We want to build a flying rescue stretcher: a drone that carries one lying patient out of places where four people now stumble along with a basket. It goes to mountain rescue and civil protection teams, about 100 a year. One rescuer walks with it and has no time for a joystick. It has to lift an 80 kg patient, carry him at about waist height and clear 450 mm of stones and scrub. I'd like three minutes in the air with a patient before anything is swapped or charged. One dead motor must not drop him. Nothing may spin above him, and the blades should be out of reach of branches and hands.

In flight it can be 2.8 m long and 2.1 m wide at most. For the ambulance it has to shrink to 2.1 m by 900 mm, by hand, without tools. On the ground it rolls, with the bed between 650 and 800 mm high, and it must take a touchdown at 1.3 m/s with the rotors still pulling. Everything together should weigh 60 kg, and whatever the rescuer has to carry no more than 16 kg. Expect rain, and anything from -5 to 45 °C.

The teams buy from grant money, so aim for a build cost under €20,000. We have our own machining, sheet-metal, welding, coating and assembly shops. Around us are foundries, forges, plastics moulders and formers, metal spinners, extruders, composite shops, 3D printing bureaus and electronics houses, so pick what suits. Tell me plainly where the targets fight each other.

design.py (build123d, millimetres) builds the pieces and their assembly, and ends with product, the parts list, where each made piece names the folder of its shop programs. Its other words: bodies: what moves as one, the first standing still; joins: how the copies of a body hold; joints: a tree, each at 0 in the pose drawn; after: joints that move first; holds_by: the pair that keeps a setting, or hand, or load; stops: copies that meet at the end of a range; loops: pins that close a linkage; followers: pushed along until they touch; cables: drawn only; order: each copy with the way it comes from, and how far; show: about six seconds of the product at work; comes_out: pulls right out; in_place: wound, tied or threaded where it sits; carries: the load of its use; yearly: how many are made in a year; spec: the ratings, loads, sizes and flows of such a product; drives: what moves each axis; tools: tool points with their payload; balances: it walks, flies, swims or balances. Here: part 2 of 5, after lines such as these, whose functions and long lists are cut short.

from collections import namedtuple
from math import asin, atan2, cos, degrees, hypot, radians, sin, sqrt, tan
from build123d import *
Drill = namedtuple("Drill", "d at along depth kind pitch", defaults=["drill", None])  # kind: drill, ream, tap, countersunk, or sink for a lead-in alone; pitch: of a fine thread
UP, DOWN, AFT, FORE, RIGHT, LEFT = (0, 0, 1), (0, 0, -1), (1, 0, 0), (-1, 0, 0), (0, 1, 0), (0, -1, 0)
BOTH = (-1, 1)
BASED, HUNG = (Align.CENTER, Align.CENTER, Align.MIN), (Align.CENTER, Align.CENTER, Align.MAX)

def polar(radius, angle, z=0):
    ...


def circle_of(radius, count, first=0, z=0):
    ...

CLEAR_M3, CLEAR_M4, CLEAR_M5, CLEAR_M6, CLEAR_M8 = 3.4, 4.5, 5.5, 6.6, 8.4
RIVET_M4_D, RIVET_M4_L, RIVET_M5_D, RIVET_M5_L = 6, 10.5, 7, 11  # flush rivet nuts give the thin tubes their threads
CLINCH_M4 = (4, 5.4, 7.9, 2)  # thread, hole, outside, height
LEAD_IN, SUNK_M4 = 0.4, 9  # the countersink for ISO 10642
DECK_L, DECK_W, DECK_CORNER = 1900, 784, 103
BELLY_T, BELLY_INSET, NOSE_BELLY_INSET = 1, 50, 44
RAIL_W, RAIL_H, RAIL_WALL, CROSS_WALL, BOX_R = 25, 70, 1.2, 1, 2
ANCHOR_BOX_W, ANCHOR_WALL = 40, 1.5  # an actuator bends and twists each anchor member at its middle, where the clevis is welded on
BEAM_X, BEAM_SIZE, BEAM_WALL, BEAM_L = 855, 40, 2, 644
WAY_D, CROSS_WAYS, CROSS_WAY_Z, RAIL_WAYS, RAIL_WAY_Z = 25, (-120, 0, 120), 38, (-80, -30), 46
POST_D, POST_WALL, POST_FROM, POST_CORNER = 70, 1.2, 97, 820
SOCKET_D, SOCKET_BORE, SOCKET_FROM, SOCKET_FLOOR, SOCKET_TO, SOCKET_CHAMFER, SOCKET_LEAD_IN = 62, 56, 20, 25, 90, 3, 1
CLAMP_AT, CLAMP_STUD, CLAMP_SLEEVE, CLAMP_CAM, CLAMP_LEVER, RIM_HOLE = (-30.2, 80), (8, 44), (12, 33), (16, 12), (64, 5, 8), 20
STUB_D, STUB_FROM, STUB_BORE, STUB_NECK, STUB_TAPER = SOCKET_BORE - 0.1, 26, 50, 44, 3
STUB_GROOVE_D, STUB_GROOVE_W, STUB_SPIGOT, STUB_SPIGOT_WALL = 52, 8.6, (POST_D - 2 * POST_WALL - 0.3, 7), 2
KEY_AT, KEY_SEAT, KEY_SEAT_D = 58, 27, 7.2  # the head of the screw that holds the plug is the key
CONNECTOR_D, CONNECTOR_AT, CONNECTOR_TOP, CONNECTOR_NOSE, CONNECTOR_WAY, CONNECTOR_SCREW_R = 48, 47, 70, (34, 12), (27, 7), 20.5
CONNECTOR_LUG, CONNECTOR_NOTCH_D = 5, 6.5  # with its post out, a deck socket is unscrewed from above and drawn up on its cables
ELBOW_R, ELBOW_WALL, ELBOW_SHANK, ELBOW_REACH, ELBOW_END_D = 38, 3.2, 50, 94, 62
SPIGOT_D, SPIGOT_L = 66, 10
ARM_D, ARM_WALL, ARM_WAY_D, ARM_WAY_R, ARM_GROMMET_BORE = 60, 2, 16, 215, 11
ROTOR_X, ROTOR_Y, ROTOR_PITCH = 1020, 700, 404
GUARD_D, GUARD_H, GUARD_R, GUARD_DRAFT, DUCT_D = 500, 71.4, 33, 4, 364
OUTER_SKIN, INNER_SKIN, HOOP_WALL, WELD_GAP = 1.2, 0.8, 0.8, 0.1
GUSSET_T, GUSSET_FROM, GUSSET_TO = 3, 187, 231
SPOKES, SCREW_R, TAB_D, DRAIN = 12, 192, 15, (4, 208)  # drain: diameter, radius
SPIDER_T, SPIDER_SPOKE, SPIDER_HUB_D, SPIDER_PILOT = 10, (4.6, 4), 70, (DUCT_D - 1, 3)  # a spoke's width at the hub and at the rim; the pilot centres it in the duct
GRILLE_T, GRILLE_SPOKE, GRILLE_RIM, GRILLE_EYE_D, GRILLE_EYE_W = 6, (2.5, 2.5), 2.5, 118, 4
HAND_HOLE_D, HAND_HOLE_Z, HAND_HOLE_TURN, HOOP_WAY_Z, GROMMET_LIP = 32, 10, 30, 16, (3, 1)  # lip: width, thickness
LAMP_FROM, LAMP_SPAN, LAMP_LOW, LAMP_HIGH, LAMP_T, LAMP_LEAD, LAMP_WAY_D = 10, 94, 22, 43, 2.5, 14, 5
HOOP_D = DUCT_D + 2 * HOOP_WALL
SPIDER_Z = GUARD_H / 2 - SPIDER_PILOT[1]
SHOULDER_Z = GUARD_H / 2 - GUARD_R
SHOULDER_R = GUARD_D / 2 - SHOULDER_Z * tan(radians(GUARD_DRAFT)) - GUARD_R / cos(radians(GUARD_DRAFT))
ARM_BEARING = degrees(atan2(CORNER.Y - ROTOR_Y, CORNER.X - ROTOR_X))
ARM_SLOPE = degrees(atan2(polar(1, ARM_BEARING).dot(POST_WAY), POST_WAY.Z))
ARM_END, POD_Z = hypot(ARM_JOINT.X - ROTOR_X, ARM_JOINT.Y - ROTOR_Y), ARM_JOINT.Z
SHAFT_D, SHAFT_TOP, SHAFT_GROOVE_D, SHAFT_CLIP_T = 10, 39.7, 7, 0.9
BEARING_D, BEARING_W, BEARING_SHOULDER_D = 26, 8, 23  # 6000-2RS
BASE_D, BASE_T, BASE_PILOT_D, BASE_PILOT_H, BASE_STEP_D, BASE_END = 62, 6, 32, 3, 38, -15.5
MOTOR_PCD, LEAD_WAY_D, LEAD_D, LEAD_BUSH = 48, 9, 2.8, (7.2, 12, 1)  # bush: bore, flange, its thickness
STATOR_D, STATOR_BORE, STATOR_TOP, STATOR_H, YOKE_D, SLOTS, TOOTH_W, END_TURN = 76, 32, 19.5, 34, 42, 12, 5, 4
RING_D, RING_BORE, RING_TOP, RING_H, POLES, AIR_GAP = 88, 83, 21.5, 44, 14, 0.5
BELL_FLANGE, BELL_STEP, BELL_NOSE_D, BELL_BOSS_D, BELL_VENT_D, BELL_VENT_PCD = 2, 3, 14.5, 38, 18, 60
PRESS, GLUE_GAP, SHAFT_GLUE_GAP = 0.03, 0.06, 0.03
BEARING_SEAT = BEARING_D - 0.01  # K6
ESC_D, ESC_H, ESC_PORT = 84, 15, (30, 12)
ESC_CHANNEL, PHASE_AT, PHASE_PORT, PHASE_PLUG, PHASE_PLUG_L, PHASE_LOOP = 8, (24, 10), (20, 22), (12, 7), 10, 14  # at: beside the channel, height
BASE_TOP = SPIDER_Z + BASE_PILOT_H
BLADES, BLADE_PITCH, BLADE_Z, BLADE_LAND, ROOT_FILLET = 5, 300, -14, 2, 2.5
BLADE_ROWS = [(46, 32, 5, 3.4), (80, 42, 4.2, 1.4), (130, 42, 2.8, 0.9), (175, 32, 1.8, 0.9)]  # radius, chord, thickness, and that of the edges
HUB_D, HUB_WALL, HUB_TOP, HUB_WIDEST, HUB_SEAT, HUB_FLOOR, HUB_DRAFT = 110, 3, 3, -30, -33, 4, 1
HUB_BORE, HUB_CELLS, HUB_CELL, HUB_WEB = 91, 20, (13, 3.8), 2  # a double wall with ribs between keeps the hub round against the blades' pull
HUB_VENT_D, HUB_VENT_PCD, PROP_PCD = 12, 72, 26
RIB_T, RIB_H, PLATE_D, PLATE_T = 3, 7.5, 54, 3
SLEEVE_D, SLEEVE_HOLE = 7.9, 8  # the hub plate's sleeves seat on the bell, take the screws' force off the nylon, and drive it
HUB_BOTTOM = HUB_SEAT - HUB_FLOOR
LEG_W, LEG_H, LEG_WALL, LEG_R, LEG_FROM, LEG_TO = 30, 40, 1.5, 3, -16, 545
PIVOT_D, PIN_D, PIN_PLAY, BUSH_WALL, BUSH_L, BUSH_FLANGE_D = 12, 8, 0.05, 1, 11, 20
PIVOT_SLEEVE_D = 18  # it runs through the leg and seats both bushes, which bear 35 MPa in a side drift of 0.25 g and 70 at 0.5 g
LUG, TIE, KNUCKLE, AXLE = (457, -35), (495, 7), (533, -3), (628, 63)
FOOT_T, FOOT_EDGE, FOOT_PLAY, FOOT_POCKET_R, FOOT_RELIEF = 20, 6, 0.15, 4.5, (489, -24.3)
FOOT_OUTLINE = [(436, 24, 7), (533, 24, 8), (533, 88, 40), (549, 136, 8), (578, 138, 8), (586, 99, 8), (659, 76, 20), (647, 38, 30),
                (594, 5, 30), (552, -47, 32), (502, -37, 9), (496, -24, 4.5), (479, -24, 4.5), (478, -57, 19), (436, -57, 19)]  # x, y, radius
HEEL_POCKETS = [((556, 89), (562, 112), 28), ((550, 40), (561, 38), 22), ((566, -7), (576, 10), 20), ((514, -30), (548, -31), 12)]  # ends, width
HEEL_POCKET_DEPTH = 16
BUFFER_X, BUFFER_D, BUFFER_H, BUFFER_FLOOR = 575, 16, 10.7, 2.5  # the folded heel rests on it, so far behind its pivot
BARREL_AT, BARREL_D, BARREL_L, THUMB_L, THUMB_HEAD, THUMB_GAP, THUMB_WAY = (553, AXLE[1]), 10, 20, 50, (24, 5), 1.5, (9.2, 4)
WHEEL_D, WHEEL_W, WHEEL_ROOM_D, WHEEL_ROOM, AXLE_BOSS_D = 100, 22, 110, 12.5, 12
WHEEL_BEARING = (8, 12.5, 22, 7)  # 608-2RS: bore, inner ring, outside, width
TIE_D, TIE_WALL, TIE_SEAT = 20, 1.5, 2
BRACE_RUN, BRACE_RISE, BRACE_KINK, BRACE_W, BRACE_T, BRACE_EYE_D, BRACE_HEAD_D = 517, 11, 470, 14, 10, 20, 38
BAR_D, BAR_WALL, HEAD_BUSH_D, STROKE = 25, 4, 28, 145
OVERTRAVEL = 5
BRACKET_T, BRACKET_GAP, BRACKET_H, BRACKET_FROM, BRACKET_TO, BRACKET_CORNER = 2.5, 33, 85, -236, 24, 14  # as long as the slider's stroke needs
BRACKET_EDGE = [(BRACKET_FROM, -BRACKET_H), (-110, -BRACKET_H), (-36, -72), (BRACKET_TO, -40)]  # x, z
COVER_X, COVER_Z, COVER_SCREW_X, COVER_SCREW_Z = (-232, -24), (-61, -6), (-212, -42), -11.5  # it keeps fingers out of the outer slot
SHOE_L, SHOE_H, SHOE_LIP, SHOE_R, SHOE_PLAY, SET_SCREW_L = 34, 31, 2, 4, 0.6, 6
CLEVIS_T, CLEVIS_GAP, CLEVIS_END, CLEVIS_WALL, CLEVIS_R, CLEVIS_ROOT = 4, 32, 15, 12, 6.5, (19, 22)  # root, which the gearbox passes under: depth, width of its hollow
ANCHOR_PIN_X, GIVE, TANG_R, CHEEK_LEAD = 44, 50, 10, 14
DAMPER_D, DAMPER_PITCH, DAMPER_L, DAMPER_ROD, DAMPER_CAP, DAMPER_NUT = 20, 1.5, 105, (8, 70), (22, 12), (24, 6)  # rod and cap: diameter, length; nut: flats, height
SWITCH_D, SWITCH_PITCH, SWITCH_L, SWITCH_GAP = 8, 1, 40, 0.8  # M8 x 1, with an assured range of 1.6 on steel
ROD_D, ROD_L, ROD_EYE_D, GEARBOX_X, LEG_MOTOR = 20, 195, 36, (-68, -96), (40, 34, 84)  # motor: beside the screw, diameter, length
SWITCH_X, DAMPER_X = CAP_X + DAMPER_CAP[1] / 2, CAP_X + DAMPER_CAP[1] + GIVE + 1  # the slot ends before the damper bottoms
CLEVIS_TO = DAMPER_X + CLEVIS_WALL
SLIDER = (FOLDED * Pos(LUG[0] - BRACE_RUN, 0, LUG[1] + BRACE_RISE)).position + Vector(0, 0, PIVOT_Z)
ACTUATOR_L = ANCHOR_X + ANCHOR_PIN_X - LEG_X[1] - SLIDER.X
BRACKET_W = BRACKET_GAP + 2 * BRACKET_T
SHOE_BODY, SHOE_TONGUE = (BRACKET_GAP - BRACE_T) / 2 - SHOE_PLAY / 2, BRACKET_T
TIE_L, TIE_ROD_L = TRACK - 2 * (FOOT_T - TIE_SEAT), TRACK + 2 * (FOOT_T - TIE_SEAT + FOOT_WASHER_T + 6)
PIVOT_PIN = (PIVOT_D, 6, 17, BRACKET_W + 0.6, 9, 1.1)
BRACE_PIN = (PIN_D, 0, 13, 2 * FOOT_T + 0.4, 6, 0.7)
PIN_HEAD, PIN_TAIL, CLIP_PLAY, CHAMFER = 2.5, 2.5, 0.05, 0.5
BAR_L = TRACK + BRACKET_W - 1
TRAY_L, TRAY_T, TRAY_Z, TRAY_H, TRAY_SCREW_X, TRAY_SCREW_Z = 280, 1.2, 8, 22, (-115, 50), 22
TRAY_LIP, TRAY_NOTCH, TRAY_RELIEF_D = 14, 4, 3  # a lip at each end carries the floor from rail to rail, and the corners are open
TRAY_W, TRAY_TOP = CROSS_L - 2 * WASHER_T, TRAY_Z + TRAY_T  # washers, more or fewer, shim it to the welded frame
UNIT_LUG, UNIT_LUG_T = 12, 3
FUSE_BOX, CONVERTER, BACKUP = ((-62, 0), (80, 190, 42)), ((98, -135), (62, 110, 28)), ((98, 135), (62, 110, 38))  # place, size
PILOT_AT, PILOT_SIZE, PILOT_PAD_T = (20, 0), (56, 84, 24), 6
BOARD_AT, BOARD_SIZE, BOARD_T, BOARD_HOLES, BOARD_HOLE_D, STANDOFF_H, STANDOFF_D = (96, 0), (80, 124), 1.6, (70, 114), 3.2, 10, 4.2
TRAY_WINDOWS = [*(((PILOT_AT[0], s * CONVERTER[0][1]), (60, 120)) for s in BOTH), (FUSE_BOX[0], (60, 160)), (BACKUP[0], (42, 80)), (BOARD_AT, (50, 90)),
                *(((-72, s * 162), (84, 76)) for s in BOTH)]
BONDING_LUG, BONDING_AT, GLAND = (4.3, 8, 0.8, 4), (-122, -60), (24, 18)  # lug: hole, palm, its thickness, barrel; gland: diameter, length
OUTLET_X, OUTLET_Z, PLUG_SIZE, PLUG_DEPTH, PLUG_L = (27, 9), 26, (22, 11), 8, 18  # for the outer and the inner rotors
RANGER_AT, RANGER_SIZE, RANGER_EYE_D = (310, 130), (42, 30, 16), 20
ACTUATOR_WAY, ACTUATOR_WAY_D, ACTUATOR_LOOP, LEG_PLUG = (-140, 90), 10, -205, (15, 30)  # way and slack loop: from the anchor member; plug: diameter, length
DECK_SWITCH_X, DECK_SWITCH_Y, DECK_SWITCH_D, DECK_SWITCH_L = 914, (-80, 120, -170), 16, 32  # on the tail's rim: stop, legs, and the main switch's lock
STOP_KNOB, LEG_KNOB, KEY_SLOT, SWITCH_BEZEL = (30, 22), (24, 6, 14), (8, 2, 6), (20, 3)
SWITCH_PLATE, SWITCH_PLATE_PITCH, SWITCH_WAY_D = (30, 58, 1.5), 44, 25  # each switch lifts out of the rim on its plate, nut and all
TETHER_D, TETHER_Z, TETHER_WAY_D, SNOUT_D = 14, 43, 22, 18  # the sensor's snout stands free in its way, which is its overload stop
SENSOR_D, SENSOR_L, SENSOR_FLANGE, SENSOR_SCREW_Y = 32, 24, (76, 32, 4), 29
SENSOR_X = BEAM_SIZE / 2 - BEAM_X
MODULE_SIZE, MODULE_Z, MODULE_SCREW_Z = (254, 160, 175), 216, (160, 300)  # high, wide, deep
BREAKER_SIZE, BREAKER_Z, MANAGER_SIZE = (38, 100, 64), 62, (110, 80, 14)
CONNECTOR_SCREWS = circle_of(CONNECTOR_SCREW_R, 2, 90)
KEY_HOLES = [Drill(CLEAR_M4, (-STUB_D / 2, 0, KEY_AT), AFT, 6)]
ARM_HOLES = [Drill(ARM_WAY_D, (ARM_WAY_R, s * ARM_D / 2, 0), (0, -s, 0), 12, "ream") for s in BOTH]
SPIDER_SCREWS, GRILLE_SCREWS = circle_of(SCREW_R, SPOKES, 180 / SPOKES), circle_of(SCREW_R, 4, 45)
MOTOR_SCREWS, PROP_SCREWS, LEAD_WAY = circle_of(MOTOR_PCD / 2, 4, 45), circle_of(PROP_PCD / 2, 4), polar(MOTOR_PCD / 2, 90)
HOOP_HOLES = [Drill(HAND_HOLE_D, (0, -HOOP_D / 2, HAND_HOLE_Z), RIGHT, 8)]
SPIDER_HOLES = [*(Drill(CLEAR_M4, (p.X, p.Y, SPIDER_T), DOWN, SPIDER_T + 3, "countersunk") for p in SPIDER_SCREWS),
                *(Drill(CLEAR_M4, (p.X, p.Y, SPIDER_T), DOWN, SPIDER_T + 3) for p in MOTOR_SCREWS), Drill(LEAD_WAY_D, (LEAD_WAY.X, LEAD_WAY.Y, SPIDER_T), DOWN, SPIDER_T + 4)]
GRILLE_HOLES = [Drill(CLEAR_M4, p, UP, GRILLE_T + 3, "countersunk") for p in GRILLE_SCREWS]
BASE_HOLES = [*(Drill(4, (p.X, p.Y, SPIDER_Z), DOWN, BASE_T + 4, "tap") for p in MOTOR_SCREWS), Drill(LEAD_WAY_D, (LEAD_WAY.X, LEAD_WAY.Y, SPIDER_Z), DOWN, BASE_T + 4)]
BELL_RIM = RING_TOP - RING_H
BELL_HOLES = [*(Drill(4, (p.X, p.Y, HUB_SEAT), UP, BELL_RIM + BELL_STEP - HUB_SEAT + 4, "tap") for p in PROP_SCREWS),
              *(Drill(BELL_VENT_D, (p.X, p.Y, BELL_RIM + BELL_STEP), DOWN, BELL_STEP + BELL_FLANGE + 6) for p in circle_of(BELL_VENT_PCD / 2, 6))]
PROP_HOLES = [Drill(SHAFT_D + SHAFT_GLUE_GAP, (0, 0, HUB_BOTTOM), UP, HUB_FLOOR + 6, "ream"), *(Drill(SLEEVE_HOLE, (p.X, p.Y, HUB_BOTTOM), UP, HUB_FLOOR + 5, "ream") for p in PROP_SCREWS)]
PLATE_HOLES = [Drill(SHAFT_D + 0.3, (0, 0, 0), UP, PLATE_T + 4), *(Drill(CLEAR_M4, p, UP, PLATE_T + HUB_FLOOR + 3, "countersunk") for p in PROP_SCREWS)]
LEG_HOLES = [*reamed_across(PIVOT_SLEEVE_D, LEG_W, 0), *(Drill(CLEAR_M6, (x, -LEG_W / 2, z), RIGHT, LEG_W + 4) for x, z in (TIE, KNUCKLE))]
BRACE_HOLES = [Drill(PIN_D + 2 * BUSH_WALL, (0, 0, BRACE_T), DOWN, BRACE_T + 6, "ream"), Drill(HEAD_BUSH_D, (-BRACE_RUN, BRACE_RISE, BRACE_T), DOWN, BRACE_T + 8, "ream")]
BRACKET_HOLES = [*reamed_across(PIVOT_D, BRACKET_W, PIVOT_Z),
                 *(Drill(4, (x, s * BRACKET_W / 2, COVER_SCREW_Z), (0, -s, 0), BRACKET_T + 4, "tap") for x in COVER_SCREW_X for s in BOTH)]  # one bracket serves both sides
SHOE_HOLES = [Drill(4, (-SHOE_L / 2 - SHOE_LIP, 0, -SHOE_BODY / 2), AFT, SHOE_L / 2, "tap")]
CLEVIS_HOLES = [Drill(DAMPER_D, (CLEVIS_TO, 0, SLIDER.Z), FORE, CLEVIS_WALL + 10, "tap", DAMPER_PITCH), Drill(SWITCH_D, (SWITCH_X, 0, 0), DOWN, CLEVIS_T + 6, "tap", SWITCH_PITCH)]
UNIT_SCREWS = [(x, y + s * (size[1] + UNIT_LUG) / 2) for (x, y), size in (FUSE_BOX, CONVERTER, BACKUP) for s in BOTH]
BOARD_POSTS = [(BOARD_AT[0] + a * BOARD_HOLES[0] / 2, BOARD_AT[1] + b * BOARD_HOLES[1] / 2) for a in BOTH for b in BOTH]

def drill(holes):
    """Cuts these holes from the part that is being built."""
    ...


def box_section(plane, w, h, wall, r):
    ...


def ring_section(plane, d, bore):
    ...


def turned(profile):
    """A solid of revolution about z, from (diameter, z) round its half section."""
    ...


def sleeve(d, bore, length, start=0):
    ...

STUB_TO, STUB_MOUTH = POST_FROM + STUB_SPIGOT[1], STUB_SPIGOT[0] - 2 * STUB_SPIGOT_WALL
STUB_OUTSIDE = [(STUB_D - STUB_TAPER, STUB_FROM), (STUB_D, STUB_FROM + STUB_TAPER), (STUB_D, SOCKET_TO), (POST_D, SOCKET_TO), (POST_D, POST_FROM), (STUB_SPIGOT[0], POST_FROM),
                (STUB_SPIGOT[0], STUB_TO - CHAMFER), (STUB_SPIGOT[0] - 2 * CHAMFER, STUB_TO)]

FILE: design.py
STUB_INSIDE = [(STUB_BORE + 2 * CHAMFER, STUB_FROM), (STUB_BORE, STUB_FROM + CHAMFER), (STUB_BORE, CONNECTOR_TOP), (STUB_NECK, CONNECTOR_TOP), (STUB_NECK, SOCKET_TO - 4),
               (STUB_MOUTH, POST_FROM), (STUB_MOUTH, STUB_TO)]


def make_post_foot():
    with BuildPart() as foot:
        add(turned(STUB_OUTSIDE + STUB_INSIDE[::-1]))
        with BuildSketch(Plane.XZ):
            with Locations(((STUB_GROOVE_D + CLAMP_STUD[0]) / 2, CLAMP_AT[1])):
                SlotOverall(STUB_GROOVE_W, CLAMP_STUD[0], rotation=90)
        revolve(axis=Axis.Z, mode=Mode.SUBTRACT)
        drill([*KEY_HOLES, Drill(KEY_SEAT_D, (-KEY_SEAT, 0, KEY_AT), FORE, STUB_TAPER)])
    return foot.part


def make_post_clamp():
    """A cam lever as it lies shut, with its thrust sleeve and stud."""
    (stud_d, stud_l), (sleeve_d, sleeve_l), (cam_d, cam_w) = CLAMP_STUD, CLAMP_SLEEVE, CLAMP_CAM
    with BuildPart() as clamp:
        add(turned([(0, -stud_l), (stud_d, -stud_l), (stud_d, 0), (sleeve_d, 0), (sleeve_d, sleeve_l + 1), (0, sleeve_l + 1)]))
        with Locations(Plane((0, 0, sleeve_l + cam_d / 2), AFT, RIGHT)):
            Cylinder(cam_d / 2, cam_w)
            Box(*CLAMP_LEVER, align=(Align.MIN, Align.CENTER, Align.CENTER))
    return clamp.part


PLUG_INSERTS = [Drill(4, (-STUB_BORE / 2, 0, KEY_AT), AFT, 7)]


def make_post_plug():
    d, nose_d, foot = STUB_BORE - 0.1, CONNECTOR_NOSE[0] + 0.4, CONNECTOR_AT + 0.5
    with BuildPart() as plug:
        add(turned([(nose_d + 3, foot), (d, foot), (d, CONNECTOR_TOP), (0, CONNECTOR_TOP), (0, foot + CONNECTOR_NOSE[1]), (nose_d, foot + CONNECTOR_NOSE[1]), (nose_d, foot + 1.5)]))
        drill(PLUG_INSERTS)
    return plug.part


def make_deck_socket():
    (nose_d, nose_l), (way_d, way_l) = CONNECTOR_NOSE, CONNECTOR_WAY
    with BuildPart() as socket:
        add(turned([(way_d, SOCKET_FLOOR), (CONNECTOR_D, SOCKET_FLOOR), (CONNECTOR_D, CONNECTOR_AT), (nose_d, CONNECTOR_AT), (nose_d, CONNECTOR_AT + nose_l - 1),
                    (nose_d - 2, CONNECTOR_AT + nose_l), (0, CONNECTOR_AT + nose_l), (0, SOCKET_FLOOR + way_l), (way_d, SOCKET_FLOOR + way_l)]))
        drill([Drill(d, (p.X, p.Y, SOCKET_FLOOR + z), UP, CONNECTOR_AT - SOCKET_FLOOR - z) for p in CONNECTOR_SCREWS for d, z in ((CLEAR_M3, 0), (CONNECTOR_NOTCH_D, CONNECTOR_LUG))])
    return socket.part


def elbow_body(post_leg, bend_d, arm_leg):
    """A quarter bend between two legs, each given as (diameter, distance from the corner): the post's along -y, the arm's along +x."""
    with BuildPart() as body:
        with BuildSketch(Plane.XZ.offset(ELBOW_R)):
            Circle(bend_d / 2)
        revolve(axis=Axis((ELBOW_R, -ELBOW_R, 0), DOWN), revolution_arc=90)
        for plane, leg in ((Plane(Vector(), UP, LEFT), post_leg), (Plane(Vector(), UP, AFT), arm_leg)):
            with Locations(plane):
                add(turned([(0, ELBOW_R), (bend_d, ELBOW_R), *leg, (0, leg[-1][1])]))
    return body.part


ELBOW_OUTSIDE = ([(POST_D, ELBOW_SHANK), (SPIGOT_D, ELBOW_SHANK), (SPIGOT_D, ELBOW_SHANK + SPIGOT_L)], POST_D, [(ELBOW_END_D, ELBOW_REACH)])
ELBOW_INSIDE = ([(SPIGOT_D - 2 * ELBOW_WALL, ELBOW_SHANK - 3), (SPIGOT_D - 2 * ELBOW_WALL, ELBOW_SHANK + SPIGOT_L)], POST_D - 2 * ELBOW_WALL,
                [(ELBOW_END_D - 2 * ELBOW_WALL, ELBOW_REACH)])


def make_elbow():
    with BuildPart() as elbow:
        add(elbow_body(*ELBOW_OUTSIDE))
        add(elbow_body(*ELBOW_INSIDE), mode=Mode.SUBTRACT)
    return elbow.part


def make_arm():
    """Along +x from the outer rotor's axis."""
    with BuildPart() as arm:
        extrude(ring_section(Plane.YZ.offset(DUCT_D / 2 - ARM_WAY_D), ARM_D, ARM_D - 2 * ARM_WALL), amount=ARM_END)
        split(bisect_by=Plane((ARM_END, 0, 0), z_dir=(-cos(radians(ARM_SLOPE)), 0, sin(radians(ARM_SLOPE)))))
        Cylinder(HOOP_D / 2 + WELD_GAP, 2 * ARM_D, mode=Mode.SUBTRACT)
        drill(ARM_HOLES)
    return arm.part


def make_duct_hoop():
    with BuildPart() as hoop:
        extrude(ring_section(Plane.XY, HOOP_D, DUCT_D), amount=GUARD_H / 2, both=True)
        drill(HOOP_HOLES)
    return hoop.part


def make_wall_grommet(d, inside, outside, bore, bore_z=0):
    """In a hole toward -y, in the wall of a tube about z with those diameters; its lip lies on the inside."""
    lip_w, lip_t = GROMMET_LIP
    with BuildPart() as grommet:
        for across, low, high in ((d + 2 * lip_w, inside - 2 * lip_t, inside), (d, inside, outside + 2 * lip_t)):
            with BuildPart():
                add(sleeve(high, low, 2 * d, -d))
                with Locations(Plane.XZ):
                    Cylinder(across / 2, high, align=BASED, mode=Mode.INTERSECT)
        drill([Drill(bore, (0, 0, bore_z), LEFT, outside)])
    return grommet.part


def guard_section(grow, level=1):
    """A ring's section above (level 1) or below (-1) its middle plane, offset by grow."""
    top, eye = GUARD_H / 2 + grow, HOOP_D / 2 + WELD_GAP
    with BuildSketch() as section:
        Polygon(*[(eye, 0), (GUARD_D / 2 + grow, 0), (GUARD_D / 2 + grow - top * tan(radians(GUARD_DRAFT)), level * top), (eye, level * top)][::level], align=None)
        fillet(section.vertices().sort_by(Axis.X)[-2], GUARD_R + grow)
    return section.sketch


def make_arm_gusset():
    with BuildPart() as gusset:
        with BuildSketch():
            add(guard_section(0))
            with Locations((GUSSET_FROM, ARM_D / 2)):
                Rectangle(GUSSET_TO - GUSSET_FROM, GUARD_H, align=Align.MIN, mode=Mode.INTERSECT)
        extrude(amount=GUSSET_T)
    return gusset.part


def guard_turn(hand):
    """The bearing of the pod's long axis in its outer ring, whose arm points along -y."""
    return -90 - hand * ARM_BEARING


def gusset_slot():
    with BuildSketch() as slot:
        SlotCenterPoint((0, -SHOULDER_R), (0, -GUSSET_FROM), GUSSET_T + 2 * WELD_GAP)
    return slot.sketch


def lamp_way(bearing):
    """The hole for a lamp's lead, at that bearing from the outer rotor."""
    rise = radians((LAMP_LOW + LAMP_HIGH) / 2)
    out = polar(cos(rise), bearing, sin(rise))
    return Drill(LAMP_WAY_D, polar(SHOULDER_R, bearing, SHOULDER_Z) + out * (GUARD_R + 0.5), -out, 6)


def guard_holes(level, waist, hand=0):
    """For rivet nuts, and for the lamp's lead on top or a drain underneath. An inner ring has no hand."""
    face, inward = level * GUARD_H / 2, (0, 0, -level)
    nuts = [Drill(RIVET_M4_D, (p.X, p.Y, face), inward, 5) for p in (SPIDER_SCREWS if level > 0 else GRILLE_SCREWS)]
    if level < 0:
        return [*nuts, Drill(DRAIN[0], polar(-DRAIN[1], waist, face), inward, 4)]
    return nuts + ([lamp_way(guard_turn(hand) + hand * LAMP_LEAD)] if hand else [])


def guard_half(level, hand=0):
    """The upper (level 1) or lower (-1) half of a ring, cut off where it meets the pod's other ring."""
    skin, waist = (OUTER_SKIN, guard_turn(hand) + 180) if hand else (INNER_SKIN, 0)
    with BuildPart() as half:
        with BuildSketch(Plane.XZ):
            add(guard_section(0, level))
            add(guard_section(-skin, level), mode=Mode.SUBTRACT)
        revolve(axis=Axis.Z)
        split(bisect_by=Plane(polar(ROTOR_PITCH / 2, waist), z_dir=polar(-1, waist)))
        if hand:
            with Locations(Plane.XZ):
                Cylinder(ARM_D / 2 + WELD_GAP, GUARD_D, align=BASED, mode=Mode.SUBTRACT)
            extrude(gusset_slot(), amount=GUARD_H, both=True, mode=Mode.SUBTRACT)
        drill(guard_holes(level, waist, hand))
    return half.part


def make_guard_shell_right():
    return guard_half(1, 1)


def make_guard_shell_left():
    return guard_half(1, -1)


def make_guard_floor_right():
    return guard_half(-1, 1)


def make_guard_floor_left():
    return guard_half(-1, -1)


def make_inner_guard_shell():
    return guard_half(1)


def make_inner_guard_floor():
    return guard_half(-1)


def make_lamp():
    with BuildPart() as lamp:
        with BuildSketch(Plane.XZ):
            with Locations((SHOULDER_R, SHOULDER_Z)):
                with BuildLine(mode=Mode.PRIVATE) as middle:
                    CenterArc((0, 0), GUARD_R + LAMP_T / 2 + 0.05, LAMP_LOW, LAMP_HIGH - LAMP_LOW)
                SlotArc(middle.edge(), LAMP_T)
        revolve(axis=Axis.Z, revolution_arc=LAMP_SPAN)
    return lamp.part


def spokes(start, end, widths, count=SPOKES, first=180 / SPOKES):
    with BuildSketch() as star:
        half = [(start, widths[0] / 2), (end, widths[1] / 2)]
        with PolarLocations(0, count, first):
            Polygon(*((x, -y) for x, y in half), *half[::-1], align=None)
    return star.sketch


def spider_outline():
    with BuildSketch() as outline:
        add(spokes(SPIDER_HUB_D / 2 - 1, SCREW_R, SPIDER_SPOKE))
        Circle(SPIDER_HUB_D / 2)
        with Locations(SPIDER_SCREWS):
            Circle(TAB_D / 2)
        fillet(outline.edges().filter_by(GeomType.LINE).vertices(), 3)
        Circle(BASE_PILOT_D / 2 + 0.15, mode=Mode.SUBTRACT)
    return outline.sketch


def make_spider():
    """Its deep spokes, each screwed down, keep the rotor's whirl above top speed."""
    with BuildPart() as spider:
        extrude(spider_outline(), amount=SPIDER_T, dir=UP)
        extrude(ring_section(Plane.XY, GUARD_D, SPIDER_PILOT[0]), amount=SPIDER_PILOT[1], mode=Mode.SUBTRACT)
        drill(SPIDER_HOLES)
    return spider.part


def grille_outline():
    with BuildSketch() as outline:
        add(ring_section(Plane.XY, DUCT_D + 2 * GRILLE_RIM, DUCT_D))
        add(ring_section(Plane.XY, GRILLE_EYE_D + 2 * GRILLE_EYE_W, GRILLE_EYE_D))
        add(spokes(GRILLE_EYE_D / 2 + 1, DUCT_D / 2 + 1, GRILLE_SPOKE))
        add(spokes(DUCT_D / 2 + 1, SCREW_R, (TAB_D, TAB_D), len(GRILLE_SCREWS), 45))
        with Locations(GRILLE_SCREWS):
            Circle(TAB_D / 2)
    return outline.sketch


def make_grille():
    """It bears a push of 250 N clear of the blades, and the hub ends inside its eye; like the spider above it, it is too open to stop a finger."""
    with BuildPart() as grille:
        extrude(grille_outline(), amount=GRILLE_T, dir=UP)
        drill(GRILLE_HOLES)
    return grille.part


# ---- Motor and propeller: turned outlines are (diameter, z), from the lower end up
STATOR_SEAT = STATOR_BORE - GLUE_GAP
BASE_OUTSIDE = [(STATOR_SEAT - 2 * CHAMFER, BASE_END), (STATOR_SEAT, BASE_END + CHAMFER), (STATOR_SEAT, STATOR_TOP), (BASE_STEP_D, STATOR_TOP),
                (BASE_STEP_D, SPIDER_Z - BASE_T), (BASE_D, SPIDER_Z - BASE_T), (BASE_D, SPIDER_Z), (BASE_PILOT_D, SPIDER_Z), (BASE_PILOT_D, BASE_TOP - CHAMFER),
                (BASE_PILOT_D - 2 * CHAMFER, BASE_TOP)]
BASE_INSIDE = [(BEARING_D + 2 * CHAMFER, BASE_END), (BEARING_SEAT, BASE_END + CHAMFER), (BEARING_SEAT, BASE_END + BEARING_W), (BEARING_SHOULDER_D, BASE_END + BEARING_W),
               (BEARING_SHOULDER_D, BASE_TOP - BEARING_W), (BEARING_SEAT, BASE_TOP - BEARING_W), (BEARING_SEAT, BASE_TOP - CHAMFER), (BEARING_D + 2 * CHAMFER, BASE_TOP)]
BELL_BORE = SHAFT_D + SHAFT_GLUE_GAP
BELL_OUTSIDE = [(BELL_BOSS_D - 2 * CHAMFER, HUB_SEAT), (BELL_BOSS_D, HUB_SEAT + CHAMFER), (BELL_BOSS_D, BELL_RIM - BELL_FLANGE), (RING_D, BELL_RIM - BELL_FLANGE), (RING_D, BELL_RIM),
                (RING_BORE - GLUE_GAP, BELL_RIM), (RING_BORE - GLUE_GAP, BELL_RIM + BELL_STEP - CHAMFER), (RING_BORE - GLUE_GAP - 2 * CHAMFER, BELL_RIM + BELL_STEP),
                (BELL_NOSE_D, BELL_RIM + BELL_STEP), (BELL_NOSE_D, BASE_END)]
SHAFT_END, SHAFT_GROOVE = HUB_BOTTOM - PLATE_T, BASE_TOP + CLIP_PLAY


def grooved(d, groove_d, start, clip_t):
    """The outline of a DIN 6799 groove in a shaft."""
    end = start + clip_t + CLIP_PLAY
    return [(d, start), (groove_d, start), (groove_d, end), (d, end)]


def make_motor_base():
    with BuildPart() as base:
        add(turned(BASE_OUTSIDE + BASE_INSIDE[::-1]))
        drill(BASE_HOLES)
    return base.part


def make_bell():
    with BuildPart() as bell:
        add(turned([*BELL_OUTSIDE, (BELL_BORE + 2 * CHAMFER, BASE_END), (BELL_BORE, BASE_END - CHAMFER), (BELL_BORE, HUB_SEAT)]))
        drill(BELL_HOLES)
    return bell.part


def make_motor_shaft():
    return turned([(0, SHAFT_END), (SHAFT_D - 2 * CHAMFER, SHAFT_END), (SHAFT_D, SHAFT_END + CHAMFER), *grooved(SHAFT_D, SHAFT_GROOVE_D, SHAFT_GROOVE, SHAFT_CLIP_T),
                   (SHAFT_D, SHAFT_TOP - CHAMFER), (SHAFT_D - 2 * CHAMFER, SHAFT_TOP), (0, SHAFT_TOP)])


def make_stator():
    with BuildPart() as stator:
        with BuildSketch(Plane.XY.offset(STATOR_TOP)):
            Circle(STATOR_D / 2)
            Circle(STATOR_D / 2 - 2, mode=Mode.SUBTRACT)
            with PolarLocations(STATOR_D / 2, SLOTS, 180 / SLOTS):
                Rectangle(8, 3, mode=Mode.SUBTRACT)
            with PolarLocations(STATOR_D / 4, SLOTS):
                Rectangle(STATOR_D / 2 - 2, TOOTH_W)
            Circle(YOKE_D / 2)
            Circle(STATOR_BORE / 2, mode=Mode.SUBTRACT)
        extrude(amount=-STATOR_H)
    return stator.part


def make_winding():
    inner, outer, side = YOKE_D / 2 + 1, STATOR_D / 2 - 3, 3
    with BuildPart() as coil:
        with BuildSketch(Plane((inner, 0, STATOR_TOP - STATOR_H / 2), RIGHT, AFT)):
            Rectangle(TOOTH_W + 2 * side, STATOR_H + 2 * END_TURN - 2)
            Rectangle(TOOTH_W, STATOR_H, mode=Mode.SUBTRACT)
        extrude(amount=outer - inner)
    with BuildPart() as winding:
        with PolarLocations(0, SLOTS):
            add(coil.part)
        add(sleeve(2 * inner + 6, 2 * inner + 2, 2, STATOR_TOP + END_TURN - 2))  # the links between the coils
    return winding.part


def make_magnet_ring():
    with BuildPart() as ring:
        with BuildSketch(Plane.XY.offset(STATOR_TOP)):
            Circle(RING_D / 2 - 1)
            Circle(STATOR_D / 2 + AIR_GAP, mode=Mode.SUBTRACT)
            with PolarLocations(STATOR_D / 2, POLES):
                Rectangle(12, 4, mode=Mode.SUBTRACT)
        extrude(amount=-STATOR_H)
        add(sleeve(RING_D, RING_BORE, RING_H, BELL_RIM))
    return ring.part


ESC_OUTLET = Location(Plane((0, -ESC_D / 2, ESC_H / 2), AFT, LEFT))
PHASE_OUTLET = Location(Plane((PHASE_AT[0], ESC_D / 2, PHASE_AT[1]), AFT, RIGHT))


def make_speed_controller():
    with BuildPart() as case:
        add(turned([(0, 0), (ESC_D, 0), (ESC_D, ESC_H - 4), (ESC_D - 8, ESC_H), (0, ESC_H)]))
        with Locations((0, 0, ESC_H)):
            with GridLocations(6, 0, 5, 1):
                Box(2, 24, 4, align=BASED)
        with Locations(ESC_OUTLET):
            Box(ESC_PORT[0], ESC_H, ESC_PORT[1], align=HUNG)
            add(make_rotor_plug(PRESS), mode=Mode.SUBTRACT)
        with Locations((PHASE_AT[0], ESC_D / 2, 0)):
            Box(*PHASE_PORT, ESC_H, align=(Align.CENTER, Align.MAX, Align.MIN))
        with Locations(PHASE_OUTLET):
            add(make_motor_plug(PRESS), mode=Mode.SUBTRACT)
        with BuildSketch():
            SlotCenterPoint((0, ESC_D / 2), (LEAD_WAY.X, LEAD_WAY.Y), ESC_CHANNEL)
        extrude(amount=ESC_H, mode=Mode.SUBTRACT)
        drill([Drill(LEAD_BUSH[1] + 0.4, LEAD_WAY, UP, LEAD_BUSH[2]), *(Drill(CLEAR_M4, p, UP, ESC_H) for p in MOTOR_SCREWS)])
    return case.part


def blade_plane(radius, hand):
    """The plane of a blade's section: x along its chord, y out of its upper side. A right-hand propeller turns anticlockwise from above."""
    rise = atan2(BLADE_PITCH, radians(360) * radius)
    rise = min(rise, radians(42))
    return Plane((radius, 0, BLADE_Z), (0, cos(rise), hand * sin(rise)), AFT)


def under_blade(hand):
    """The room under a blade, up to a surface that runs through its two edges and on by a land."""
    with BuildPart() as room:
        for radius, chord, _, edge in BLADE_ROWS:
            plane, upright = blade_plane(radius, hand), Plane.YZ.offset(radius)
            left, right = (upright.to_local_coords(plane.from_local_coords((u, -hand * (edge - 0.2) * u / chord))) for u in (-chord / 2 - BLADE_LAND, chord / 2 + BLADE_LAND))
            with BuildSketch(upright):
                Polygon((left.X - BLADE_LAND, HUB_WIDEST - 2), (right.X + BLADE_LAND, HUB_WIDEST - 2), (right.X, right.Y), (left.X, left.Y), align=None)
        loft()
        extrude(room.faces().sort_by(Axis.X)[-1], amount=2 * BLADE_LAND)
    return room.part


def hub_cells(z, inward):
    """The hollows in the hub's double wall, from that end to the web in its middle."""
    with BuildPart() as cells:
        with BuildSketch(Plane((0, 0, z), AFT, inward)):
            with PolarLocations((HUB_BORE + HUB_D) / 4 - 0.5, HUB_CELLS):
                SlotOverall(*HUB_CELL, rotation=90)
        extrude(amount=(HUB_TOP - HUB_BOTTOM - HUB_WEB) / 2, taper=HUB_DRAFT)
    return cells.solids()


def make_propeller_right(hand=1, drilled=True):
    lean = 2 * tan(radians(HUB_DRAFT))
    with BuildPart() as cup:
        add(turned([(0, HUB_SEAT), (HUB_BORE - lean * (HUB_TOP - HUB_SEAT), HUB_SEAT), (HUB_BORE, HUB_TOP), (0, HUB_TOP)]))
        fillet(cup.edges().group_by(Axis.Z)[0], HUB_WALL / 2)
        with BuildSketch(Plane.XY.offset(HUB_SEAT)):  # a rib behind each blade takes its pull to the floor
            with PolarLocations(HUB_D / 2, BLADES):
                RectangleRounded(HUB_D - BELL_BOSS_D - 4, RIB_T, 1)
        extrude(amount=RIB_H, taper=HUB_DRAFT, mode=Mode.SUBTRACT)
    with BuildPart() as root:  # under a blade the hub's draft turns round
        add(under_blade(hand))
        add(turned([(0, HUB_WIDEST - 1), (HUB_D + 0.2, HUB_WIDEST - 1), (HUB_D + 0.2 + lean * (HUB_TOP - HUB_WIDEST), HUB_TOP), (0, HUB_TOP)]), mode=Mode.INTERSECT)
    with BuildPart() as blade:
        for radius, chord, thickness, edge in BLADE_ROWS:
            with BuildSketch(blade_plane(radius, hand)):
                with BuildLine():
                    back = ThreePointArc((-chord / 2, edge / 2), (0, thickness - edge / 2), (chord / 2, edge / 2))
                    Polyline(back @ 1, (chord / 2, -edge / 2), (-chord / 2, -edge / 2), back @ 0)
                make_face()
        loft()
    with BuildPart() as propeller:
        add(turned([(0, HUB_BOTTOM), (HUB_D - 4, HUB_BOTTOM), (HUB_D - 0.2, HUB_BOTTOM + 2), (HUB_D, HUB_WIDEST), (HUB_D - lean * (HUB_TOP - HUB_WIDEST), HUB_TOP), (0, HUB_TOP)]))
        with PolarLocations(0, BLADES):
            add(blade.part)
        fillet([e for e in propeller.edges().filter_by(GeomType.BSPLINE) if abs(hypot((e @ 0.5).X, (e @ 0.5).Y) - HUB_D / 2) < 1], ROOT_FILLET)
        with PolarLocations(0, BLADES):
            add(root.part)
        add([cup.part, *hub_cells(HUB_TOP, DOWN), *hub_cells(HUB_BOTTOM, UP)], mode=Mode.SUBTRACT)
        with Locations(circle_of(HUB_VENT_PCD / 2, BLADES, 180 / BLADES, HUB_BOTTOM)):
            Cone(HUB_VENT_D / 2 + 0.1, HUB_VENT_D / 2, HUB_FLOOR, align=BASED, mode=Mode.SUBTRACT)
        drill(PROP_HOLES if drilled else [])
    return propeller.part


def make_propeller_left():
    return make_propeller_right(hand=-1)


def make_hub_plate():
    with BuildPart() as plate:
        Cylinder(PLATE_D / 2, PLATE_T, align=BASED)
        with Locations(PROP_SCREWS):
            Cylinder(SLEEVE_D / 2, PLATE_T + HUB_FLOOR, align=BASED)
        drill(PLATE_HOLES)
    return plate.part


# ---- Legs
def bracket_slot():
    """The slot for a shoe, in x and z of the bracket: its front end stops the slider."""
    with BuildSketch() as slot:
        with Locations((SLIDER.X - (STROKE - OVERTRAVEL) / 2, SLIDER.Z)):
            RectangleRounded(STROKE + OVERTRAVEL + SHOE_L + 0.1, SHOE_H + SHOE_PLAY, SHOE_R - 1)
    return slot.sketch


def bracket_side():
    with BuildSketch() as side:
        Polygon((BRACKET_FROM, 0), *BRACKET_EDGE, (BRACKET_TO, 0), align=None)
        fillet(side.vertices().sort_by(Axis.Y)[:len(BRACKET_EDGE)], BRACKET_CORNER)
    return side.sketch

def channel(plane, width, height, t):
    """The section of a channel, open toward the plane's y, with inside radii of one thickness."""
    with BuildSketch(plane) as section:
        with Locations((0, height)):
            RectangleRounded(width, 2 * height, 2 * t)
            RectangleRounded(width - 2 * t, 2 * (height - t), t, mode=Mode.SUBTRACT)
        split(bisect_by=Plane.ZX.offset(height), keep=Keep.BOTTOM)
    return section.sketch


def make_leg_bracket():
    with BuildPart() as bracket:
        extrude(channel(Plane((BRACKET_FROM, 0, 0), LEFT, AFT), BRACKET_W, BRACKET_H, BRACKET_T), amount=BRACKET_TO - BRACKET_FROM)
        extrude(Plane.XZ * bracket_side(), amount=BRACKET_W, both=True, mode=Mode.INTERSECT)
        extrude(Plane.XZ * bracket_slot(), amount=BRACKET_W, both=True, mode=Mode.SUBTRACT)
        drill(BRACKET_HOLES)
    return bracket.part


def make_slot_cover():
    with BuildPart() as cover:
        with BuildSketch():
            with Locations((sum(COVER_X) / 2, sum(COVER_Z) / 2)):
                RectangleRounded(COVER_X[1] - COVER_X[0], COVER_Z[1] - COVER_Z[0], SHOE_R)
            with Locations([(x, COVER_SCREW_Z) for x in COVER_SCREW_X]):
                Circle(CLEAR_M4 / 2, mode=Mode.SUBTRACT)
        extrude(amount=BELLY_T)
    return cover.part


def make_leg():
    with BuildPart() as leg:
        extrude(box_section(Plane.YZ.offset(LEG_FROM), LEG_W, LEG_H, LEG_WALL, LEG_R), amount=LEG_TO - LEG_FROM)
        drill(LEG_HOLES)
    return leg.part


def make_pivot_sleeve():
    d, bore = PIVOT_SLEEVE_D - GLUE_GAP, PIVOT_D + 2 * BUSH_WALL
    half = [(d, LEG_W / 2 - CHAMFER), (d - 2 * CHAMFER, LEG_W / 2), (bore + 2 * LEAD_IN, LEG_W / 2), (bore, LEG_W / 2 - LEAD_IN)]
    return turned([(across, -z) for across, z in half[::-1]] + half)


def make_leg_cap():
    with BuildPart() as cap:
        with BuildSketch(Plane.YZ.offset(LEG_FROM)):
            RectangleRounded(LEG_W, LEG_H, LEG_R)
        extrude(amount=-LEG_WALL)
        with BuildSketch(Plane.YZ.offset(LEG_FROM)):
            RectangleRounded(LEG_W - 2 * LEG_WALL, LEG_H - 2 * LEG_WALL, LEG_R - LEG_WALL)
        extrude(amount=3 * LEG_WALL)
    return cap.part


def foot_outline():
    with BuildSketch() as outline:
        with BuildLine():
            FilletPolyline([p[:2] for p in FOOT_OUTLINE], radius=[p[2] for p in FOOT_OUTLINE], close=True)
        make_face()
    return outline.sketch


def foot_pockets():
    """Each pocket in a foot half's inner face, with its depth: for the leg, the brace, the wheel, round the axle's boss, for the wheel's lock, and in the heel."""
    start, end = FOOT_OUTLINE[0][0] - 2 * FOOT_POCKET_R, LEG_TO + FOOT_POCKET_R + 1
    with BuildSketch() as leg:
        with Locations(((start + end) / 2, 0)):
            RectangleRounded(end - start, LEG_H + 2 * FOOT_PLAY, FOOT_POCKET_R)
    with BuildSketch() as brace:
        with Locations(((start + FOOT_RELIEF[0]) / 2, FOOT_RELIEF[1] - LEG_H / 2)):
            RectangleRounded(FOOT_RELIEF[0] - start, LEG_H, FOOT_POCKET_R)
    with BuildSketch() as boss:
        with Locations(AXLE):
            Circle(AXLE_BOSS_D)
    with BuildSketch() as wheel:
        with Locations(AXLE):
            Circle(WHEEL_ROOM_D / 2)
            Circle(AXLE_BOSS_D / 2, mode=Mode.SUBTRACT)
    with BuildSketch() as thumb:
        with Locations(BARREL_AT):
            SlotCenterToCenter(THUMB_L, THUMB_WAY[0])
    with BuildSketch() as barrel:
        with Locations(BARREL_AT):
            Circle(BARREL_D / 2 + FOOT_PLAY)
    with BuildSketch() as heel:
        for a, b, width in HEEL_POCKETS:
            SlotCenterPoint((Vector(a) + Vector(b)) / 2, b, width)
    return [(leg.sketch, LEG_W / 2), (brace.sketch, BRACE_T / 2 + 0.2), (wheel.sketch, WHEEL_ROOM), (boss.sketch, WHEEL_W / 2),
            (thumb.sketch, THUMB_WAY[1]), (barrel.sketch, BARREL_L / 2 + FOOT_PLAY), (heel.sketch, HEEL_POCKET_DEPTH)]


FOOT_HOLES = [(LUG, PIN_D), (TIE, CLEAR_M6), (KNUCKLE, CLEAR_M6), (AXLE, WHEEL_BEARING[0] + 0.1)]


def make_foot_half_left():
    with BuildPart() as foot:
        extrude(foot_outline(), amount=FOOT_T, dir=UP)
        fillet(foot.edges().group_by(Axis.Z)[-1], FOOT_EDGE)
        for pocket, depth in foot_pockets():
            extrude(pocket, amount=depth, dir=UP, mode=Mode.SUBTRACT)
        drill([Drill(TIE_D + 0.2, (*TIE, FOOT_T), DOWN, TIE_SEAT), *(Drill(d, (*at, 0), UP, FOOT_T) for at, d in FOOT_HOLES)])
    return foot.part


def make_foot_half_right():
    with BuildPart() as foot:
        add(mirror(make_foot_half_left(), about=Plane.XY, mode=Mode.PRIVATE))
    return foot.part


def make_tie_tube():
    return sleeve(TIE_D, TIE_D - 2 * TIE_WALL, TIE_L, -TIE_L / 2)


def brace_outline():
    with BuildSketch() as outline:
        for a, b in (((0, 0), (-BRACE_KINK, 0)), ((-BRACE_KINK, 0), (-BRACE_RUN, BRACE_RISE))):
            SlotCenterPoint((Vector(a) + Vector(b)) / 2, b, BRACE_W)
        Circle(BRACE_EYE_D / 2)
        with Locations((-BRACE_RUN, BRACE_RISE)):
            Circle(BRACE_HEAD_D / 2)
    return outline.sketch


def make_brace():
    with BuildPart() as brace:
        extrude(brace_outline(), amount=BRACE_T, dir=UP)
        drill(BRACE_HOLES)
    return brace.part


def shoe_outline(lip):
    with BuildSketch() as outline:
        RectangleRounded(SHOE_L + 2 * lip, SHOE_H + 2 * lip, SHOE_R + lip)
    return outline.sketch


def make_shoe():
    """Its tongue, above z = 0, runs in the bracket's slot; its body spaces the brace."""
    with BuildPart() as shoe:
        extrude(shoe_outline(SHOE_LIP), amount=-SHOE_BODY)
        extrude(shoe_outline(0), amount=SHOE_TONGUE)
        Hole(BAR_D / 2 + 0.05)
        drill(SHOE_HOLES)
    return shoe.part


def make_slide_bar():
    half = [(BAR_D, BAR_L / 2 - CHAMFER), (BAR_D - 2 * CHAMFER, BAR_L / 2), (BAR_D - 2 * BAR_WALL, BAR_L / 2)]
    return turned([(d, -z) for d, z in half[::-1]] + half)


def make_pivot_pin(sizes=PIVOT_PIN):
    d, bore, head, grip, groove_d, clip_t = sizes
    d, end = d - PIN_PLAY, grip + clip_t + PIN_TAIL
    return turned([(bore, -PIN_HEAD), (head - 2 * CHAMFER, -PIN_HEAD), (head, CHAMFER - PIN_HEAD), (head, 0), (d, 0), *grooved(d, groove_d, grip, clip_t),
                   (d, end - CHAMFER), (d - 2 * CHAMFER, end), (bore, end)])


def make_brace_pin():
    return make_pivot_pin(BRACE_PIN)


def make_axle_spacer():
    return sleeve(AXLE_BOSS_D, WHEEL_BEARING[0] + 0.2, WHEEL_W - 2 * WHEEL_BEARING[3], WHEEL_BEARING[3] - WHEEL_W / 2)


def clevis_side():
    """In x and z, with the slot for the actuator's pin; the front is cut back for the actuator's gearbox."""
    low, cheek, root = SLIDER.Z - CLEVIS_END, ANCHOR_PIN_X - CHEEK_LEAD, -CLEVIS_ROOT[0]
    corners = [(-ANCHOR_BOX_W / 2, 0, 0.5), (-ANCHOR_BOX_W / 2, root, 12), (cheek, root, 4.5), (cheek, low, 12), (CLEVIS_TO, low, 1), (CLEVIS_TO, 0, 1)]
    with BuildSketch() as side:
        with BuildLine():
            FilletPolyline([p[:2] for p in corners], radius=[p[2] for p in corners], close=True)
        make_face()
        with Locations((ANCHOR_PIN_X + GIVE / 2, SLIDER.Z)):
            SlotCenterToCenter(GIVE, PIVOT_D + 0.1, mode=Mode.SUBTRACT)
    return side.sketch


def clevis_pockets():
    """Seen from below, each with its floor: between the cheeks, on up to the web behind the root, and the root's hollow."""
    pockets = []
    for start, width, floor in ((0, CLEVIS_GAP, CLEVIS_ROOT[0]), (ANCHOR_PIN_X, CLEVIS_GAP, CLEVIS_T), (-ANCHOR_BOX_W, CLEVIS_ROOT[1], CLEVIS_T)):
        with BuildSketch() as pocket:
            with Locations((DAMPER_X, 0)):
                RectangleRounded(DAMPER_X - start, width, CLEVIS_R, align=(Align.MAX, Align.CENTER))
        pockets.append((pocket.sketch, -floor))
    return pockets


def make_clevis():
    with BuildPart() as clevis:
        extrude(Plane.XZ * clevis_side(), amount=BRACKET_W / 2, both=True)
        for pocket, floor in clevis_pockets():
            extrude(Pos(0, 0, floor) * pocket, amount=BRACKET_H, dir=DOWN, mode=Mode.SUBTRACT)
        drill(CLEVIS_HOLES)
    return clevis.part


def make_damper():
    """Its threaded body, from the nose."""
    bore, depth = DAMPER_ROD[0] + 0.1, DAMPER_ROD[1] + 1
    return turned([(bore, 0), (DAMPER_D, 0), (DAMPER_D, DAMPER_L - 1), (DAMPER_D - 2, DAMPER_L), (0, DAMPER_L), (0, depth), (bore, depth)])


def make_damper_rod():
    """From the face of its cap."""
    (rod_d, rod_l), (cap_d, cap_l) = DAMPER_ROD, DAMPER_CAP
    return turned([(0, 0), (cap_d - 2 * CHAMFER, 0), (cap_d, CHAMFER), (cap_d, cap_l), (rod_d, cap_l), (rod_d, cap_l + rod_l), (0, cap_l + rod_l)])


def make_load_switch():
    """From its face upward."""
    return turned([(0, 0), (SWITCH_D, 0), (SWITCH_D, SWITCH_L - 4), (SWITCH_D - 2, SWITCH_L), (0, SWITCH_L)])


def make_wheel():
    seat, inner = WHEEL_BEARING[2] - 2 * PRESS, WHEEL_W / 2 - WHEEL_BEARING[3]
    half = [(seat - 4, inner), (seat, inner), (seat, WHEEL_W / 2), (32, WHEEL_W / 2), (36, 3), (72, 3), (76, WHEEL_W / 2), (WHEEL_D, WHEEL_W / 2)]
    with BuildPart() as wheel:
        add(turned(half + [(d, -z) for d, z in half[::-1]]))
        fillet(wheel.edges().filter_by(GeomType.CIRCLE).group_by(SortBy.RADIUS)[-1], 7)
    return wheel.part


def make_barrel_nut():
    with BuildPart() as nut:
        Cylinder(BARREL_D / 2, BARREL_L)
        drill([Drill(6, (-BARREL_D / 2, 0, 0), AFT, BARREL_D)])
    return nut.part


def make_buffer():
    return turned([(CLEAR_M4, 0), (BUFFER_D, 0), (BUFFER_D - 2, BUFFER_H), (8.5, BUFFER_H), (8.5, BUFFER_FLOOR), (CLEAR_M4, BUFFER_FLOOR)])


def make_belly_spacer():
    """From the belly up to a beam."""
    height = RAIL_H - BEAM_SIZE
    with BuildPart() as spacer:
        add(make_nut(4, 7, height))
        add(turned([(0, 12), (4, 12), (4, height + 8), (0, height + 8)]))
    return spacer.part


LEG_OUTLET = Location(Plane((GEARBOX_X[1] - LEG_MOTOR[2], LEG_MOTOR[0], 0), z_dir=FORE))


def make_leg_plug(tight=0):
    d, length = LEG_PLUG
    return turned([(0, -PLUG_DEPTH), (d - 3 - 2 * tight, -PLUG_DEPTH), (d - 3 - 2 * tight, 0), (d, 0), (d, length - 8), (d - 6, length), (0, length)])


def make_actuator():
    """From its anchor pin toward -x: tang, gearbox, and the screw's tube with the motor beside it."""
    beside, motor_d, motor_l = LEG_MOTOR
    with BuildPart() as case:
        with BuildSketch(Plane.YZ.offset(GEARBOX_X[0])):
            with Locations((beside / 2, 0)):
                SlotCenterToCenter(beside, motor_d + 4)
        extrude(amount=GEARBOX_X[1] - GEARBOX_X[0])
        with BuildSketch(Plane.YZ.offset(GEARBOX_X[1])):
            RectangleRounded(32, 32, 8)
        extrude(amount=ROD_D + OVERTRAVEL - GEARBOX_X[1] - ACTUATOR_L)
        with Locations(LEG_OUTLET):
            Cylinder(motor_d / 2, motor_l, align=HUNG)
            add(make_leg_plug(PRESS), mode=Mode.SUBTRACT)
        with BuildSketch(Plane.XZ):
            SlotCenterPoint((GEARBOX_X[0] / 2, 0), (0, 0), 2 * TANG_R)
        extrude(amount=CLEVIS_GAP / 2 - 0.4, both=True)
        drill([Drill(PIVOT_D, (0, -20, 0), RIGHT, 40), Drill(ROD_D + 0.2, (-ACTUATOR_L, 0, 0), AFT, ROD_L + OVERTRAVEL + 1)])
    return case.part


def make_actuator_rod():
    with BuildPart() as rod:
        with Locations(Plane.YZ):
            Cylinder(ROD_D / 2, ROD_L, align=BASED)
        with Locations(Plane.XZ):
            Cylinder(ROD_EYE_D / 2, ROD_D + 2)
            Hole(BAR_D / 2 + 0.03)
    return rod.part


# ---- Electronics
def tray_plan():
    """The holes in the tray's floor."""
    with BuildSketch() as holes:
        with Locations([*UNIT_SCREWS, BONDING_AT]):
            Circle(CLINCH_M4[1] / 2)
        with Locations(BOARD_POSTS):
            Circle(STANDOFF_D / 2)
        with GridLocations(TRAY_L - 2 * TRAY_NOTCH, TRAY_W - 2 * TRAY_NOTCH, 2, 2):
            Circle(TRAY_RELIEF_D / 2)
        for at, size in TRAY_WINDOWS:
            with Locations(at):
                RectangleRounded(*size, 10)
    return holes.sketch


def make_tray():
    with BuildPart() as tray:
        extrude(channel(Plane.YZ, TRAY_W, TRAY_H, TRAY_T), amount=TRAY_L / 2 - TRAY_NOTCH, both=True)
        extrude(channel(Plane.XZ, TRAY_L, TRAY_LIP, TRAY_T), amount=TRAY_W / 2 - TRAY_NOTCH, both=True)
        extrude(tray_plan(), amount=TRAY_T, mode=Mode.SUBTRACT)
        drill([Drill(CLEAR_M4, (x, -TRAY_W / 2, TRAY_SCREW_Z - TRAY_Z), RIGHT, TRAY_W) for x in TRAY_SCREW_X])
    return tray.part


def make_control_board():
    with BuildPart() as board:
        with BuildSketch():
            Rectangle(*BOARD_SIZE)
            with GridLocations(*BOARD_HOLES, 2, 2):
                Circle(BOARD_HOLE_D / 2, mode=Mode.SUBTRACT)
        extrude(amount=BOARD_T)
    return board.part


def make_damping_pad():
    with BuildPart() as pad:
        with BuildSketch():
            RectangleRounded(*PILOT_SIZE[:2], 4)
        extrude(amount=PILOT_PAD_T)
    return pad.part


def make_unit(size, lugs=(0,), holes=()):
    """A bought, cased unit that stands on z = 0, with screw lugs at its two ends in y."""
    with BuildPart() as unit:
        with BuildSketch():
            RectangleRounded(*size[:2], 4)
        extrude(amount=size[2])
        for x in lugs:
            with Locations((x, 0, 0)):
                Box(UNIT_LUG + 4, size[1] + 2 * UNIT_LUG, UNIT_LUG_T, align=BASED)
            drill([Drill(CLEAR_M4, (x, s * (size[1] + UNIT_LUG) / 2, 0), UP, UNIT_LUG_T) for s in BOTH])
        drill(holes)
    return unit.part


MODULE_INSERTS = [Drill(4, (MODULE_SIZE[0] / 2, 0, MANAGER_SIZE[1] + s * (MANAGER_SIZE[1] + UNIT_LUG) / 2), FORE, 8) for s in BOTH]


def make_rotor_plug(tight=0, size=PLUG_SIZE, length=PLUG_L):
    """Along +z from the face of its socket; the rib keys it."""
    with BuildPart() as plug:
        with BuildSketch(Plane.XY.offset(-PLUG_DEPTH)):
            RectangleRounded(size[0] - 2 * tight, size[1] - 2 * tight, 2)
            with Locations((size[0] / 2, 0)):
                Rectangle(4, 2.5)
        extrude(amount=PLUG_DEPTH + length)
    return plug.part


def make_motor_plug(tight=0):
    return make_rotor_plug(tight, PHASE_PLUG, PHASE_PLUG_L)


def outlet(x, side):
    return Location(Plane((x, side * FUSE_BOX[1][1] / 2, OUTLET_Z), UP, (0, side, 0)))


def make_fuse_box():
    """Sealed: the tether comes in by a gland, to screw terminals under its lid."""
    with BuildPart() as box:
        add(make_unit(FUSE_BOX[1]))
        with Locations(Plane((-FUSE_BOX[1][0] / 2, 0, CROSS_WAY_Z - TRAY_TOP), z_dir=FORE)):
            add(turned([(0, 0), (GLAND[0], 0), (GLAND[0], GLAND[1] - 3), (GLAND[0] - 6, GLAND[1]), (0, GLAND[1])]))
        with Locations([outlet(a * x, side) for x in OUTLET_X for a in BOTH for side in BOTH]):
            add(make_rotor_plug(PRESS), mode=Mode.SUBTRACT)
    return box.part


def switch_body(*knob):
    """A 16 mm panel switch with its bezel, and the outline of what stands on that; each is one piece."""
    d, (bezel_d, bezel_h) = DECK_SWITCH_D, SWITCH_BEZEL
    return turned([(0, -DECK_SWITCH_L), (d, -DECK_SWITCH_L), (d, 0), (bezel_d, 0), (bezel_d, bezel_h), *knob])


def make_stop_switch():
    d, h = STOP_KNOB
    return switch_body((10, SWITCH_BEZEL[1]), (10, h - 7), (d, h - 7), (d, h - 2), (d - 4, h), (0, h))


def make_leg_switch():
    with BuildPart() as switch:
        add(switch_body((0, SWITCH_BEZEL[1])))
        with BuildSketch(Plane.XY.offset(SWITCH_BEZEL[1])):
            SlotOverall(*LEG_KNOB[:2])
        extrude(amount=LEG_KNOB[2])
    return switch.part


def make_main_switch():
    """A flush lock. Its key is taken out for the flight, so that no hand can turn it."""
    with BuildPart() as switch:
        add(switch_body((0, SWITCH_BEZEL[1])))
        with Locations((0, 0, SWITCH_BEZEL[1])):
            Box(*KEY_SLOT, align=HUNG, mode=Mode.SUBTRACT)
    return switch.part


def make_switch_plate():
    with BuildPart() as plate:
        with BuildSketch():
            RectangleRounded(*SWITCH_PLATE[:2], 8)
            Circle(DECK_SWITCH_D / 2 + 0.15, mode=Mode.SUBTRACT)
            with GridLocations(0, SWITCH_PLATE_PITCH, 1, 2):
                Circle(CLEAR_M4 / 2, mode=Mode.SUBTRACT)
        extrude(amount=SWITCH_PLATE[2])
    return plate.part


def make_cable_lug(hole, palm, t, barrel):
    """Its barrel points along -x."""
    with BuildPart() as lug:
        with BuildSketch():
            Circle(palm / 2)
            Rectangle(palm, barrel, align=(Align.MAX, Align.CENTER))
            Circle(hole / 2, mode=Mode.SUBTRACT)
        extrude(amount=t)
        with Locations(Plane((-0.8 * palm, 0, barrel / 2 + 0.2), z_dir=FORE)):
            Cylinder(barrel / 2, palm, align=BASED)
    return lug.part


def make_ranger():
    with BuildPart() as ranger:
        add(make_unit(RANGER_SIZE, lugs=()))
        Cylinder(RANGER_EYE_D / 2, BELLY_T + 1, align=HUNG)
    return ranger.part


def make_tether_sensor():
    with BuildPart() as sensor:
        Box(*SENSOR_FLANGE, align=BASED)
        Cylinder(SENSOR_D / 2, SENSOR_L, align=BASED)
        snout = DECK_L / 2 + SENSOR_X
        Cylinder(SNOUT_D / 2, snout, align=HUNG)
        drill([Drill(TETHER_D + 0.2, (0, 0, -snout), UP, snout + SENSOR_L), *(Drill(CLEAR_M5, (s * SENSOR_SCREW_Y, 0, 0), UP, SENSOR_FLANGE[2]) for s in BOTH)])
    return sensor.part


def make_bushing(d, bore, length, lip=1.5, flange=None):
    """A bush, or a cable's grommet, with a flange above z = 0."""
    flange = flange or d + 4 * lip
    return turned([(bore, -length), (d, -length), (d, 0), (flange, 0), (flange, lip), (bore, lip)])
